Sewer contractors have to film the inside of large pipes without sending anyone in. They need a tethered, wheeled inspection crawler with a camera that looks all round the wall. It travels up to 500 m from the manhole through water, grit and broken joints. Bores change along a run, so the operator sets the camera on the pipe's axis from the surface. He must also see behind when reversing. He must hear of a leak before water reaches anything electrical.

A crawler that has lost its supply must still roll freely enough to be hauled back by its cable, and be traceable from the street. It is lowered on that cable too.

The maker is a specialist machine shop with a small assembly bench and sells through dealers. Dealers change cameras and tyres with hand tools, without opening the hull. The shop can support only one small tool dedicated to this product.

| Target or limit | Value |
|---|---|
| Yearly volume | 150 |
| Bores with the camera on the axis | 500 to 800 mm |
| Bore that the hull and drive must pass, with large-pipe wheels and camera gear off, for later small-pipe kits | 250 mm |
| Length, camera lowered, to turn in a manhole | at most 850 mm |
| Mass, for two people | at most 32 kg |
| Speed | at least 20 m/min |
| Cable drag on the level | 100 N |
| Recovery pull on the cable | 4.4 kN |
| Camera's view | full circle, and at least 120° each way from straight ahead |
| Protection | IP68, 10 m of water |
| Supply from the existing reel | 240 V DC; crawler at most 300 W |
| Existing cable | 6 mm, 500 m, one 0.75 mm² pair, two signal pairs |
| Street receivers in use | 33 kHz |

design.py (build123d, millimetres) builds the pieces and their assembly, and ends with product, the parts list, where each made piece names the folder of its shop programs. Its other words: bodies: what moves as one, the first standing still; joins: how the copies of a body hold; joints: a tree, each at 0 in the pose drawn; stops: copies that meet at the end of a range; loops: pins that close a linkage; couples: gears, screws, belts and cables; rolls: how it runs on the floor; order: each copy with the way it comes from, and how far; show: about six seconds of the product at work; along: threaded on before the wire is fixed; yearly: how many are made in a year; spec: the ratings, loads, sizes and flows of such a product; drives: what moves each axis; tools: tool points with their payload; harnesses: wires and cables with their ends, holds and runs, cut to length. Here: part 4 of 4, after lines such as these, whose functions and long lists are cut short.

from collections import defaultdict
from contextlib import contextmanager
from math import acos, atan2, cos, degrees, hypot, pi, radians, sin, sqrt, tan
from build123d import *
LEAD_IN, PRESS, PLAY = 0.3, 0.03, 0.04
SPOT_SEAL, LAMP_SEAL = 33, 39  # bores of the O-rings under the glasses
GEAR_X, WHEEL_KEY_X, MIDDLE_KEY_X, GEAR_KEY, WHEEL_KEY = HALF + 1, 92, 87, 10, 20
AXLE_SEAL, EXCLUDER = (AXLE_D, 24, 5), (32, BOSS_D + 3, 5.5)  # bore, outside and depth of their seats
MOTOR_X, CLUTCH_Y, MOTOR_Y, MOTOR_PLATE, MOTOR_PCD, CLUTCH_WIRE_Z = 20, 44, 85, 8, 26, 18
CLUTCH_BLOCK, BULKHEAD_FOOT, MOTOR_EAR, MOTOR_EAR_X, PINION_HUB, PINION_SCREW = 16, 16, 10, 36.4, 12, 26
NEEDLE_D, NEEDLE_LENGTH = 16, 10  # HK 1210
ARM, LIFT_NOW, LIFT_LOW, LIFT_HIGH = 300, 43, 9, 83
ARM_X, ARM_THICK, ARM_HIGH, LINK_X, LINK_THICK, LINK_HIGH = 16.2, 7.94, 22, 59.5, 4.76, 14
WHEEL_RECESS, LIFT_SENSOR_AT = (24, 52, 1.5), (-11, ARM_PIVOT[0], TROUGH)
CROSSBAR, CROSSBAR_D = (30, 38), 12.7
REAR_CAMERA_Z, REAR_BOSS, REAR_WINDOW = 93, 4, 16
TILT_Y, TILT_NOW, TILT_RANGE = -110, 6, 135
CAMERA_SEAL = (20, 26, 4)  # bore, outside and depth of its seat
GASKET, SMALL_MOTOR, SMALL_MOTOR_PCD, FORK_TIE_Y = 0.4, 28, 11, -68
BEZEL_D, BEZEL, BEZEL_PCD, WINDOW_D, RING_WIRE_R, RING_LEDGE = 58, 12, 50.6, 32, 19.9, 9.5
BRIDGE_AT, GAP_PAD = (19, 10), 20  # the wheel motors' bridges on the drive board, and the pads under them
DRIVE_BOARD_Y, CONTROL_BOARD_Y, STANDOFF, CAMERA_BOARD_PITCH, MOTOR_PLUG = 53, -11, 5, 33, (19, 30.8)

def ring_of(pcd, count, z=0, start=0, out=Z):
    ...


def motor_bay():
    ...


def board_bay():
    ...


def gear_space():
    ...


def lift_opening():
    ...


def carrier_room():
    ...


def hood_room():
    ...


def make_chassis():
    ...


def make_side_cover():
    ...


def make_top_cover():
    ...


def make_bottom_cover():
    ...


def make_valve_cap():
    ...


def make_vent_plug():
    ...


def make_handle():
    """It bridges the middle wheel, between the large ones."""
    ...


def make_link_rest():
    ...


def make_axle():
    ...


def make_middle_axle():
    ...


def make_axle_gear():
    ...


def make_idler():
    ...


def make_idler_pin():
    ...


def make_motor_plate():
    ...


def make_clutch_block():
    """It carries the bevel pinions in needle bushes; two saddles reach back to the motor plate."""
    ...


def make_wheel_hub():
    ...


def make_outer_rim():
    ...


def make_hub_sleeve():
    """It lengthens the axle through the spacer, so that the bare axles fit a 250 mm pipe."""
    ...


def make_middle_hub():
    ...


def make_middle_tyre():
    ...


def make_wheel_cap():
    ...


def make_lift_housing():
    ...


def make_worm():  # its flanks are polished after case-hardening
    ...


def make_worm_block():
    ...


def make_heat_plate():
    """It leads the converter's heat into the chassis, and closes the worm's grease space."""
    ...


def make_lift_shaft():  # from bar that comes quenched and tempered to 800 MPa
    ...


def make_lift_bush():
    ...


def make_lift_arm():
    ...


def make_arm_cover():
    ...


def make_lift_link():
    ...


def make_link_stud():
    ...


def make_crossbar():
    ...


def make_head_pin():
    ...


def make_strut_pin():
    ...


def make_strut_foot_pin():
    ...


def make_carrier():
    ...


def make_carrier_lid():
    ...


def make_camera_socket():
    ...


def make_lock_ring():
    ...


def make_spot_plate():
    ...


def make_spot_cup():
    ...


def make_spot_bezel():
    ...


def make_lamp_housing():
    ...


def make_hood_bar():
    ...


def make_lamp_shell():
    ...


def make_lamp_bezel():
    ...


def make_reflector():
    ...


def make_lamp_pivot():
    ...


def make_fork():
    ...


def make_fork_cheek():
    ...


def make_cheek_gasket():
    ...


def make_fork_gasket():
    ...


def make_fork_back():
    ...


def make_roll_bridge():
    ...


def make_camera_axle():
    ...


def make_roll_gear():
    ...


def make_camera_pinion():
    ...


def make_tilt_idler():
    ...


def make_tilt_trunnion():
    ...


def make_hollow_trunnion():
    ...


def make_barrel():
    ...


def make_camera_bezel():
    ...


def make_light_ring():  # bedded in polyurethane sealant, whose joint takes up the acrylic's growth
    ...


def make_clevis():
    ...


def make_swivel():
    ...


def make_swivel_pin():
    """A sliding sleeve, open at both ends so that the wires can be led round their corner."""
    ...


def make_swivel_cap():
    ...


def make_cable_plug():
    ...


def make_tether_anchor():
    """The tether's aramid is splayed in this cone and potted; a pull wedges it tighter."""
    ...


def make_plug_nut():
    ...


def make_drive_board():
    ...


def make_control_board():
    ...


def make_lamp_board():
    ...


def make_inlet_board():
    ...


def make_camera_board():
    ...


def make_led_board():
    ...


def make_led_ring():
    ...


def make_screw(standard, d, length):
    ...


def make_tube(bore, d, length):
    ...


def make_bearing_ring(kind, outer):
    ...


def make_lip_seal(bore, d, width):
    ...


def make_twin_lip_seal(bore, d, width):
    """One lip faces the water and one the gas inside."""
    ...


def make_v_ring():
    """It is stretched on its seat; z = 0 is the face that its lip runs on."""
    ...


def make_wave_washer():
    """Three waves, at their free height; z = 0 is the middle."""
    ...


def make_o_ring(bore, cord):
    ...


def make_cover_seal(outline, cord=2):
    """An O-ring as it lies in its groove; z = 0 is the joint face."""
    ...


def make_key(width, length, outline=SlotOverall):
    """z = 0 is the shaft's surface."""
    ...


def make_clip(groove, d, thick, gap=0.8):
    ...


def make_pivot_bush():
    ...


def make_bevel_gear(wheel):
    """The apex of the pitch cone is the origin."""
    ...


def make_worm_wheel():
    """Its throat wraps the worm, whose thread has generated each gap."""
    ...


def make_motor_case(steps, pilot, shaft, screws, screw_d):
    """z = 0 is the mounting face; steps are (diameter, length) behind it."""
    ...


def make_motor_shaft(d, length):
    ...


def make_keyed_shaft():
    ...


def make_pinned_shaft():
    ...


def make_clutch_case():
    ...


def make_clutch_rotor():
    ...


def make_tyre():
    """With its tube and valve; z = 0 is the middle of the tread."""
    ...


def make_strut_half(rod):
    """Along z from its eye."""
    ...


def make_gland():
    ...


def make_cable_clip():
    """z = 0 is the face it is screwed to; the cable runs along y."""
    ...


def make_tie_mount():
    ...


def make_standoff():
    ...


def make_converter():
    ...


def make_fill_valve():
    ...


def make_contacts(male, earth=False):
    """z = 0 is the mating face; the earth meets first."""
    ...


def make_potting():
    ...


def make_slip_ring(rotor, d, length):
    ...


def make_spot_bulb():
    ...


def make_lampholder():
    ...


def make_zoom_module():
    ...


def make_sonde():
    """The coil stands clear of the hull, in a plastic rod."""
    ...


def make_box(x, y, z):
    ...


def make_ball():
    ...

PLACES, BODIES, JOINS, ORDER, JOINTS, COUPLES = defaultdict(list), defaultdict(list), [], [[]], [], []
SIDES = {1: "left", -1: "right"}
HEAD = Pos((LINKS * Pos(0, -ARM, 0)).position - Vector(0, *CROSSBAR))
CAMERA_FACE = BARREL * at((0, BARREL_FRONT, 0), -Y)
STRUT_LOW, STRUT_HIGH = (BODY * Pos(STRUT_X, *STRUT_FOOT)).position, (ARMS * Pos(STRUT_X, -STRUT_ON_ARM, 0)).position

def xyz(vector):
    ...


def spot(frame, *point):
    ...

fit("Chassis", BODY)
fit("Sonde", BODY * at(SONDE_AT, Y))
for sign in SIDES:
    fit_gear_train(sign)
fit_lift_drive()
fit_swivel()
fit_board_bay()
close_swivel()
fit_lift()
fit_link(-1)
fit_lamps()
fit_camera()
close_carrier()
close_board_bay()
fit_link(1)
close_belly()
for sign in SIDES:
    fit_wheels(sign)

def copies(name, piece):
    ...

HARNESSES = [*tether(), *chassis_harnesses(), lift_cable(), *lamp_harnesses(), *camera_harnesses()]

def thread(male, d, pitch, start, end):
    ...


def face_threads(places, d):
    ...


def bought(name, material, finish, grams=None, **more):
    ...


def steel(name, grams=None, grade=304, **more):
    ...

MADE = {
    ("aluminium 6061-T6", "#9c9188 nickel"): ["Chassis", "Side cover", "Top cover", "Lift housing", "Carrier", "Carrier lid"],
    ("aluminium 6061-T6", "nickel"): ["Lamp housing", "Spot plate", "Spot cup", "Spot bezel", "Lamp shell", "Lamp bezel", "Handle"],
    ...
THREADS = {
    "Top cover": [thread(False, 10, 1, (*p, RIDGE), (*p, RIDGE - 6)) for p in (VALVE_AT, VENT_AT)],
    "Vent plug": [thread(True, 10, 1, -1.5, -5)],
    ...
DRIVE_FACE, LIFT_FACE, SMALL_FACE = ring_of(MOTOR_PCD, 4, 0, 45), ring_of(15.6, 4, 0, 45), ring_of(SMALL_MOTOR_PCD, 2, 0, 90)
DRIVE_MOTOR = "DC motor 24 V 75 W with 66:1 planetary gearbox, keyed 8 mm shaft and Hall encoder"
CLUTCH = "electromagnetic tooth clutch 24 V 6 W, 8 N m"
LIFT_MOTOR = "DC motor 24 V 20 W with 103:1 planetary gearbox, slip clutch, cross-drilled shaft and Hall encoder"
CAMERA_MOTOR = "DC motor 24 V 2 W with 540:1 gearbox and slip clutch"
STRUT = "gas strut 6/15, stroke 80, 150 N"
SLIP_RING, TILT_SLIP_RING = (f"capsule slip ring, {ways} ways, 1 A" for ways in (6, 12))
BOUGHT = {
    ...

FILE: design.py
    "Bevel wheel": steel("hardened bevel gear, module 1.5, 30 teeth, with 12 mm hexagon bore", grade=420),
    "Bevel pinion": steel("hardened bevel gear, module 1.5, 15 teeth, with D bore and ground hub", grade=420,
                          threads=[thread(False, 3, 0.5, (PINION_HUB / 2, 0, PINION_SCREW), (3, 0, PINION_SCREW))]),
    "Drive motor": steel(DRIVE_MOTOR, 560, threads=face_threads(DRIVE_FACE, 3)),
    "Drive motor shaft": steel(DRIVE_MOTOR),
    "Clutch": steel(CLUTCH, 170, threads=face_threads(DRIVE_FACE, 3)),
    "Clutch rotor": steel(CLUTCH),
    "Lift motor": steel(LIFT_MOTOR, 230, threads=face_threads(LIFT_FACE, 2.5)),
    "Lift motor shaft": steel(LIFT_MOTOR),
    "Camera motor": steel(CAMERA_MOTOR, 24, threads=face_threads(SMALL_FACE, 2)),
    "Camera motor shaft": steel(CAMERA_MOTOR),
    "Tyre": bought("pneumatic tyre 2.50-4 with tube", "rubber NR", "#3a3d42 rubber", 680),
    "Strut rod": steel(STRUT, 35),
    "Strut cylinder": bought(STRUT, "stainless steel 304", "black paint", 60),
    "Cable gland": steel("cable gland M8 x 1 for 5 mm, IP68", threads=[thread(True, 8, 1, 0, -5.5)]),
    "Cable clip": steel("P-clip for 5 mm cable"),
    "Tie mount": bought("adhesive cable tie mount 12 x 12", "PA6", "white plastic"),
    "Standoff": bought("hexagon standoff M3 x 5, male and female", "brass C360", "brass", threads=[thread(True, 3, 0.5, 0, -3), thread(False, 3, 0.5, STANDOFF, 0.8)]),
    "Converter": bought("quarter brick DC/DC converter 240 V (155 to 425) to 24 V 300 W, isolated, with leads", "aluminium 6061-T6", "black paint", 75),
    "Fill valve": steel("tank valve M10 x 1 with bonded seal", threads=[thread(True, 10, 1, 0, -5), thread(True, 8, 1, 1, 5.5)]),
    "Tether contacts": bought("contact insert, 6 sockets and earth, 300 V 5 A", "PBT-GF30", "black plastic", 3),
    "Swivel contacts": bought("contact insert, 6 pins and leading earth, 300 V 5 A", "PBT-GF30", "black plastic", 3),
    "Contact socket": bought("contact insert, 6 sockets, 250 V 5 A", "PBT-GF30", "black plastic", 3),
    "Contact plug": bought("contact insert, 6 pins, 250 V 5 A", "PBT-GF30", "black plastic", 3),
    "Slip ring": bought(SLIP_RING, "PBT-GF30", "black plastic", 3),
    "Slip ring rotor": bought(SLIP_RING, "PBT-GF30", "black plastic", 1),
    "Tilt slip ring": bought(TILT_SLIP_RING, "PBT-GF30", "black plastic", 2),
    "Tilt slip ring rotor": bought(TILT_SLIP_RING, "PBT-GF30", "black plastic", 1),
    "Spot bulb": bought("xenon reflector lamp G4 24 V 10 W", "glass", "chrome", 9),
    "Lampholder": bought("lampholder G4 with leads", "glass", "white", 2),
    "Spot glass": bought("toughened glass disc 36 x 2.5", "glass", "clear"),
    "Lamp glass": bought("toughened glass disc 42 x 2.5", "glass", "clear"),
    "Camera window": bought("sapphire window 32 x 2", "glass", "clear"),
    "Zoom module": bought("colour block camera, 10x zoom, 12 V 2 W", "ABS", "black plastic", 70, threads=face_threads(ring_of(24, 2), 2)),
    "Rear camera": bought("sealed bullet camera 12 V 0.6 W", "ABS", "black plastic", 6),
    "Rear window": bought("sapphire window 16 x 2", "glass", "clear"),
    "Sonde": bought("screw-in locating sonde 33 kHz 24 V 0.5 W, potted solid, IP68", "acetal (POM)", "black plastic", 25, threads=[thread(True, 10, 1, 0, -8)]),
}

if __name__ == "__main__":
    assembly = Compound(children=[
        *copies("Chassis", make_chassis()),  # Chassis
        *copies("Side cover", make_side_cover()),  # Side cover
        *copies("Handle", make_handle()),  # Handle
        *copies("Top cover", make_top_cover()),  # Top cover
        *copies("Lift housing", make_lift_housing()),  # Lift housing
        *copies("Carrier", make_carrier()),  # Carrier
        *copies("Carrier lid", make_carrier_lid()),  # Carrier lid
        *copies("Lamp housing", make_lamp_housing()),  # Lamp housing
        *copies("Hood bar", make_hood_bar()),  # Hood bar
        *copies("Spot plate", make_spot_plate()),  # Spot plate
        *copies("Spot cup", make_spot_cup()),  # Spot cup
        *copies("Spot bezel", make_spot_bezel()),  # Spot bezel
        *copies("Lamp shell", make_lamp_shell()),  # Lamp shell
        *copies("Lamp bezel", make_lamp_bezel()),  # Lamp bezel
        *copies("Fork", make_fork()),  # Fork
        *copies("Fork cheek", make_fork_cheek()),  # Fork cheek
        *copies("Fork back", make_fork_back()),  # Fork back
        *copies("Barrel", make_barrel()),  # Barrel
        *copies("Camera bezel", make_camera_bezel()),  # Camera bezel
        *copies("Wheel hub", make_wheel_hub()),  # Wheel hub
        *copies("Outer rim", make_outer_rim()),  # Outer rim
        *copies("Hub sleeve", make_hub_sleeve()),  # Hub sleeve
        *copies("Middle hub", make_middle_hub()),  # Middle hub
        *copies("Motor plate", make_motor_plate()),  # Motor plate
        *copies("Clutch block", make_clutch_block()),  # Clutch block
        *copies("Worm block", make_worm_block()),  # Worm block
        *copies("Heat plate", make_heat_plate()),  # Heat plate
        *copies("Roll bridge", make_roll_bridge()),  # Roll bridge
        *copies("Valve cap", make_valve_cap()),  # Valve cap
        *copies("Vent plug", make_vent_plug()),  # Vent plug
        *copies("Link rest", make_link_rest()),  # Link rest
        *copies("Axle", make_axle()),  # Axle
        *copies("Middle axle", make_middle_axle()),  # Middle axle
        *copies("Axle gear", make_axle_gear()),  # Axle gear
        *copies("Idler", make_idler()),  # Idler
        *copies("Idler pin", make_idler_pin()),  # Idler pin
        *copies("Wheel cap", make_wheel_cap()),  # Wheel cap
        *copies("Worm", make_worm()),  # Worm
        *copies("Lift shaft", make_lift_shaft()),  # Lift shaft
        *copies("Link stud", make_link_stud()),  # Link stud
        *copies("Crossbar", make_crossbar()),  # Crossbar
        *copies("Head pin", make_head_pin()),  # Head pin
        *copies("Strut pin", make_strut_pin()),  # Strut pin
        *copies("Strut foot pin", make_strut_foot_pin()),  # Strut foot pin
        *copies("Camera socket", make_camera_socket()),  # Camera socket
        *copies("Lock ring", make_lock_ring()),  # Lock ring
        *copies("Lamp pivot", make_lamp_pivot()),  # Lamp pivot
        *copies("Camera axle", make_camera_axle()),  # Camera axle
        *copies("Tilt trunnion", make_tilt_trunnion()),  # Tilt trunnion
        *copies("Hollow trunnion", make_hollow_trunnion()),  # Hollow trunnion
        *copies("Clevis", make_clevis()),  # Clevis
        *copies("Swivel", make_swivel()),  # Swivel
        *copies("Swivel pin", make_swivel_pin()),  # Swivel pin
        *copies("Swivel cap", make_swivel_cap()),  # Swivel cap
        *copies("Cable plug", make_cable_plug()),  # Cable plug

        *copies("Tether anchor", make_tether_anchor()),  # Tether anchor
        *copies("Plug nut", make_plug_nut()),  # Plug nut
        *copies("Bottom cover", make_bottom_cover()),  # Bottom cover
        *copies("Lift arm", make_lift_arm()),  # Lift arm
        *copies("Arm cover", make_arm_cover()),  # Arm cover
        *copies("Lift link", make_lift_link()),  # Lift link
        *copies("Worm wheel", make_worm_wheel()),  # Worm wheel
        *copies("Lift bush", make_lift_bush()),  # Lift bush
        *copies("Roll gear", make_roll_gear()),  # Roll gear
        *copies("Camera pinion", make_camera_pinion()),  # Camera pinion
        *copies("Tilt idler", make_tilt_idler()),  # Tilt idler
        *copies("Reflector", make_reflector()),  # Reflector
        *copies("Light ring", make_light_ring()),  # Light ring
        *copies("Middle tyre", make_middle_tyre()),  # Middle tyre
        *copies("Cheek gasket", make_cheek_gasket()),  # Cheek gasket
        *copies("Fork gasket", make_fork_gasket()),  # Fork gasket
        *copies("Drive board", make_drive_board()),  # Drive board
        *copies("Control board", make_control_board()),  # Control board
        *copies("Lamp board", make_lamp_board()),  # Lamp board
        *copies("Camera board", make_camera_board()),  # Camera board
        *copies("Inlet board", make_inlet_board()),  # Inlet board
        *copies("LED board", make_led_board()),  # LED board
        *copies("LED ring", make_led_ring()),  # LED ring
        *copies("Bearing 6002 outer", make_bearing_ring("6002", True)),  # Bearing 6002 outer
        *copies("Bearing 6002 inner", make_bearing_ring("6002", False)),  # Bearing 6002 inner
        *copies("Bearing 608 outer", make_bearing_ring("608", True)),  # Bearing 608 outer
        *copies("Bearing 608 inner", make_bearing_ring("608", False)),  # Bearing 608 inner
        *copies("Bearing 7900 outer", make_bearing_ring("7900", True)),  # Bearing 7900 outer
        *copies("Bearing 7900 inner", make_bearing_ring("7900", False)),  # Bearing 7900 inner
        *copies("Bearing 6903 outer", make_bearing_ring("6903", True)),  # Bearing 6903 outer
        *copies("Bearing 6903 inner", make_bearing_ring("6903", False)),  # Bearing 6903 inner
        *copies("Bearing 6902 outer", make_bearing_ring("6902", True)),  # Bearing 6902 outer
        *copies("Bearing 6902 inner", make_bearing_ring("6902", False)),  # Bearing 6902 inner
        *copies("Bearing 6700 outer", make_bearing_ring("6700", True)),  # Bearing 6700 outer
        *copies("Bearing 6700 inner", make_bearing_ring("6700", False)),  # Bearing 6700 inner
        *copies("Cap screw M4x16", make_screw("ISO4762", 4, 16)),  # Cap screw M4x16
        *copies("Cap screw M2.5x6", make_screw("ISO4762", 2.5, 6)),  # Cap screw M2.5x6
        *copies("Cap screw M3x10", make_screw("ISO4762", 3, 10)),  # Cap screw M3x10
        *copies("Cap screw M3x16", make_screw("ISO4762", 3, 16)),  # Cap screw M3x16
        *copies("Button screw M4x10", make_screw("ISO7380", 4, 10)),  # Button screw M4x10
        *copies("Cap screw M6x16", make_screw("ISO4762", 6, 16)),  # Cap screw M6x16
        *copies("Button screw M3x5", make_screw("ISO7380", 3, 5)),  # Button screw M3x5
        *copies("Button screw M4x12", make_screw("ISO7380", 4, 12)),  # Button screw M4x12
        *copies("Flat screw M4x10", make_screw("ISO10642", 4, 10)),  # Flat screw M4x10
        *copies("Button screw M5x10", make_screw("ISO7380", 5, 10)),  # Button screw M5x10
        *copies("Button screw M3x8", make_screw("ISO7380", 3, 8)),  # Button screw M3x8
        *copies("Button screw M5x25", make_screw("ISO7380", 5, 25)),  # Button screw M5x25
        *copies("Cap screw M3x20", make_screw("ISO4762", 3, 20)),  # Cap screw M3x20
        *copies("Cap screw M2x10", make_screw("ISO4762", 2, 10)),  # Cap screw M2x10
        *copies("Cap screw M4x20", make_screw("ISO4762", 4, 20)),  # Cap screw M4x20
        *copies("Flat screw M3x8", make_screw("ISO10642", 3, 8)),  # Flat screw M3x8
        *copies("Flat screw M2x6", make_screw("ISO10642", 2, 6)),  # Flat screw M2x6
        *copies("Cap screw M3x14", make_screw("ISO4762", 3, 14)),  # Cap screw M3x14
        *copies("Cap screw M3x12", make_screw("ISO4762", 3, 12)),  # Cap screw M3x12
        *copies("Cap screw M2x6", make_screw("ISO4762", 2, 6)),  # Cap screw M2x6
        *copies("Flat screw M4x12", make_screw("ISO10642", 4, 12)),  # Flat screw M4x12
        *copies("Button screw M6x12", make_screw("ISO7380", 6, 12)),  # Button screw M6x12
        *copies("Cap screw M5x20", make_screw("ISO4762", 5, 20)),  # Cap screw M5x20
        *copies("Cap screw M6x35", make_screw("ISO4762", 6, 35)),  # Cap screw M6x35
        *copies("Cap screw M3x25", make_screw("ISO4762", 3, 25)),  # Cap screw M3x25
        *copies("Earth screw", make_screw("ISO4762", 4, 8)),  # Earth screw
        *copies("Earth lock washer", make_tube(4.3, 8, 0.8)),  # Earth lock washer
        *copies("Set screw M3x3", make_tube(0, 3, -3)),  # Set screw M3x3
        *copies("Needle bush", make_tube(PINION_HUB + PLAY, NEEDLE_D, NEEDLE_LENGTH)),  # Needle bush
        *copies("Bonded seal", make_tube(3.05, 5.7, 1)),  # Bonded seal
        *copies("Spot wire bush", make_tube(4.4, 5, 12)),  # Spot wire bush
        *copies("Motor wire bush", make_tube(8, 9, MOTOR_PLATE)),  # Motor wire bush
        *copies("Clutch wire bush", make_tube(8, 9, CLUTCH_BLOCK)),  # Clutch wire bush
        *copies("Swivel wire bush", make_tube(6.2, 7, 18)),  # Swivel wire bush
        *copies("Ring wire bush", make_tube(2.1, 2.6, 5)),  # Ring wire bush
        *copies("Fork wire bush", make_tube(5.7, 6.5, 5)),  # Fork wire bush
        *copies("Lamp stop pin", make_tube(0, 3, 5)),  # Lamp stop pin
        *copies("Key pin", make_tube(0, 3, 14)),  # Key pin
        *copies("Dowel pin", make_tube(0, 4, 8)),  # Dowel pin
        *copies("Worm pin", make_tube(0, 2, 12)),  # Worm pin
        *copies("Tilt idler pin", make_tube(0, 4, 8)),  # Tilt idler pin
        *copies("Bevel clip", make_clip(9, 18.5, 1.1)),  # Bevel clip
        *copies("Lamp clip", make_clip(8, 16, 1)),  # Lamp clip
        *copies("Trunnion clip", make_clip(8, 16, 1)),  # Trunnion clip
        *copies("Strut clip", make_clip(5, 11, 0.7)),  # Strut clip
        *copies("Wave washer", make_wave_washer()),  # Wave washer
        *copies("Wheel washer", make_tube(6.4, 12, 1.6)),  # Wheel washer
        *copies("Lock ball", make_ball()),  # Lock ball
        *copies("Axle circlip", make_clip(14.3, 18.7, 1, 0.2)),  # Axle circlip
        *copies("Pivot washer", make_tube(5.3, 15, 1.2)),  # Pivot washer
        *copies("Shim", make_tube(15.1, 20, 1)),  # Shim
        *copies("Gear key", make_key(5, GEAR_KEY, Rectangle)),  # Gear key
        *copies("Wheel key", make_key(5, WHEEL_KEY)),  # Wheel key
        *copies("Middle key", make_key(5, 8, Rectangle)),  # Middle key
        *copies("Inner seal", make_lip_seal(15, 21, 3)),  # Inner seal
        *copies("Axle seal", make_twin_lip_seal(*AXLE_SEAL)),  # Axle seal
        *copies("Grit excluder", make_v_ring()),  # Grit excluder
        *copies("Camera seal", make_twin_lip_seal(*CAMERA_SEAL)),  # Camera seal
        *copies("Lift shaft seal", make_o_ring(15, 1.5)),  # Lift shaft seal
        *copies("Cable plug seal", make_o_ring(17.5, 1.5)),  # Cable plug seal
        *copies("Camera socket seal", make_o_ring(24, 1.5)),  # Camera socket seal
        *copies("Nut friction ring", make_o_ring(24, 1.5)),  # Nut friction ring
        *copies("Swivel seal", make_o_ring(10, 1.2)),  # Swivel seal
        *copies("Swivel cap seal", make_o_ring(16.5, 1.2)),  # Swivel cap seal
        *copies("Vent seal", make_o_ring(10, 1.2)),  # Vent seal
        *copies("Spot wire seal", make_o_ring(6, 1)),  # Spot wire seal
        *copies("Spot glass seal", make_o_ring(SPOT_SEAL, 1)),  # Spot glass seal
        *copies("Lamp glass seal", make_o_ring(LAMP_SEAL, 1)),  # Lamp glass seal
        *copies("Lamp pivot seal", make_o_ring(8.4, 1)),  # Lamp pivot seal
        *copies("Trunnion seal", make_o_ring(8.4, 1)),  # Trunnion seal
        *copies("Clevis seal", make_o_ring(10, 1.2)),  # Clevis seal
        *copies("Camera plug seal", make_o_ring(20.8, 2)),  # Camera plug seal
        *copies("Bezel seal", make_o_ring(43.4, 1)),  # Bezel seal
        *copies("Side cover seal", make_cover_seal(gear_space())),  # Side cover seal
        *copies("Top cover seal", make_cover_seal(board_bay())),  # Top cover seal
        *copies("Bottom cover seal", make_cover_seal(motor_bay())),  # Bottom cover seal
        *copies("Lift housing seal", make_cover_seal(lift_opening())),  # Lift housing seal
        *copies("Carrier seal", make_cover_seal(carrier_room(), 1.5)),  # Carrier seal
        *copies("Lamp housing seal", make_cover_seal(hood_room(), 1.5)),  # Lamp housing seal
        *copies("Pivot bush", make_pivot_bush()),  # Pivot bush
        *copies("Strut bush", make_tube(6.05, 8, 5)),  # Strut bush
        *copies("Potting", make_potting()),  # Potting
        *copies("Bevel wheel", make_bevel_gear(True)),  # Bevel wheel
        *copies("Bevel pinion", make_bevel_gear(False)),  # Bevel pinion
        *copies("Drive motor", make_motor_case([(32, 40), (36, 62), (30, 9)], 16, 8, DRIVE_FACE, 3)),  # Drive motor
        *copies("Drive motor shaft", make_keyed_shaft()),  # Drive motor shaft
        *copies("Clutch", make_clutch_case()),  # Clutch
        *copies("Clutch rotor", make_clutch_rotor()),  # Clutch rotor
        *copies("Lift motor", make_motor_case([(26, 40), (25, 48), (22, 8)], 9, 5, LIFT_FACE, 2.5)),  # Lift motor
        *copies("Lift motor shaft", make_pinned_shaft()),  # Lift motor shaft
        *copies("Camera motor", make_motor_case([(16, 12), (15, SMALL_MOTOR - 12)], 5, 3, SMALL_FACE, 2)),  # Camera motor
        *copies("Camera motor shaft", make_motor_shaft(3, 7.5)),  # Camera motor shaft
        *copies("Tyre", make_tyre()),  # Tyre
        *copies("Strut rod", make_strut_half(True)),  # Strut rod
        *copies("Strut cylinder", make_strut_half(False)),  # Strut cylinder
        *copies("Cable gland", make_gland()),  # Cable gland
        *copies("Cable clip", make_cable_clip()),  # Cable clip
        *copies("Tie mount", make_tie_mount()),  # Tie mount
        *copies("Standoff", make_standoff()),  # Standoff
        *copies("Board spacer", make_tube(3.2, 6, STANDOFF)),  # Board spacer
        *copies("Converter", make_converter()),  # Converter
        *copies("Gap pad", make_box(GAP_PAD, GAP_PAD, STANDOFF + 0.5)),  # Gap pad
        *copies("Fill valve", make_fill_valve()),  # Fill valve
        *copies("Breather", make_tube(0, 4.08, 5)),  # Breather
        *copies("Contact socket", make_contacts(False)),  # Contact socket
        *copies("Contact plug", make_contacts(True)),  # Contact plug
        *copies("Swivel contacts", make_contacts(True, earth=True)),  # Swivel contacts
        *copies("Tether contacts", make_contacts(False, earth=True)),  # Tether contacts
        *copies("Slip ring", make_slip_ring(False, 8, 16)),  # Slip ring
        *copies("Slip ring rotor", make_slip_ring(True, 8, 16)),  # Slip ring rotor
        *copies("Tilt slip ring", make_slip_ring(False, 6, 14)),  # Tilt slip ring
        *copies("Tilt slip ring rotor", make_slip_ring(True, 6, 14)),  # Tilt slip ring rotor
        *copies("Spot bulb", make_spot_bulb()),  # Spot bulb
        *copies("Lampholder", make_lampholder()),  # Lampholder
        *copies("Spot glass", make_tube(0, 36, 2.5)),  # Spot glass
        *copies("Lamp glass", make_tube(0, 42, 2.5)),  # Lamp glass
        *copies("Camera window", make_tube(0, WINDOW_D, 2)),  # Camera window
        *copies("Zoom module", make_zoom_module()),  # Zoom module
        *copies("Rear camera", make_tube(0, 11.95, 14)),  # Rear camera
        *copies("Rear window", make_tube(0, REAR_WINDOW, 2)),  # Rear window
        *copies("Sonde", make_sonde()),  # Sonde
        *copies("Tilt magnet", make_tube(11.6, 16, 1.5)),  # Tilt magnet
        *copies("Lift magnet", make_tube(40, 51.8, WHEEL_RECESS[2])),  # Lift magnet
        *copies("Angle sensor", make_box(10, 5, 3)),  # Angle sensor
    ])

product = {
    "name": "Large-pipe sewer inspection crawler",
    "yearly": 150,
    "pieces": {**{name: {"folder": name.lower().replace(" ", "_"), "material": material, "finish": finish, **({"threads": THREADS[name]} if name in THREADS else {})}
                  for (material, finish), names in MADE.items() for name in names}, **BOUGHT},
    "bodies": dict(BODIES),
    # Bearings' inner rings are push fits; dowels and wet press fits also have retaining compound, and screws and the camera socket threadlocker
    # Stainless steel is bedded on the wet aluminium with insulating jointing compound
    "joins": JOINS,
    "joints": JOINTS,
    "loops": [{"between": [f"{side} link", "head"], "at": spot(HEAD, s * LINK_X, *CROSSBAR), "axis": [1, 0, 0]} for s, side in SIDES.items()]
    + [{"between": ["strut", "arms"], "at": xyz(STRUT_HIGH), "axis": [1, 0, 0]}],
    "couples": COUPLES,
    "stops": [{"joint": "swivel", "at": angle, "between": ["Swivel-1", "Clevis-1"]} for angle in (0, 90)]
    + [{"joint": "tilt", "at": s * TILT_RANGE - TILT_NOW, "between": ["Tilt trunnion-1", "Fork cheek-2"]} for s in SIDES]
    + [{"joint": "lift", "at": LIFT_LOW - LIFT_NOW, "between": ["Lift link-1", "Link rest-2"]},
       {"joint": "lift", "at": LIFT_HIGH - LIFT_NOW, "between": ["Lift arm-1", "Lift housing-1"]}],
    "rolls": {"along": [0, -1, 0], "wheels": [["left drive", "Tyre-1"], ["left rear axle", "Tyre-2"], ["right drive", "Tyre-3"], ["right rear axle", "Tyre-4"]]},
    "drives": [
        *[{"joint": f"{side} drive", "by": [f"Drive motor-{n}", f"Drive motor shaft-{n}"], "rated": 10, "peak": 13, "speed": 198} for n, side in enumerate(SIDES.values(), 1)],
        {"joint": "lift", "by": ["Lift motor-1", "Lift motor shaft-1"], "rated": 20, "peak": 28, "speed": 7},
        {"joint": "rotate", "by": ["Camera motor-2", "Camera motor shaft-2"], "rated": 0.7, "peak": 1, "speed": 29},
        {"joint": "tilt", "by": ["Camera motor-1", "Camera motor shaft-1"], "rated": 0.5, "peak": 0.8, "speed": 40},
    ],
    "tools": [{"on": "Camera window-1", "at": spot(CAMERA_FACE, 0, 0, BEZEL), "payload_kg": 0}],  # it lifts only its own camera and lamps
    "harnesses": HARNESSES,
    "order": ORDER[0],
    "show": [
        {"move": {"lift": LIFT_LOW - LIFT_NOW}, "seconds": 1},
        {"light": True, "seconds": 0.3},
        {"move": {"roll": 300}, "seconds": 1.5},
        {"move": {"lift": LIFT_HIGH - LIFT_NOW}, "seconds": 1.5},
        {"move": {"tilt": -90}, "seconds": 0.7},
        {"move": {"rotate": 180}, "seconds": 1.2},
        {"move": {"rotate": 0, "tilt": 0, "lift": 0, "roll": 0}, "seconds": 1.5},
    ],
    "spec": {"grams": 28000, "volts": 240, "watts": 300, "ip": 68,
             "loads": [{"on": "Cable plug-1", "newtons": 4400, "way": [0, 1, 0]}]},
}
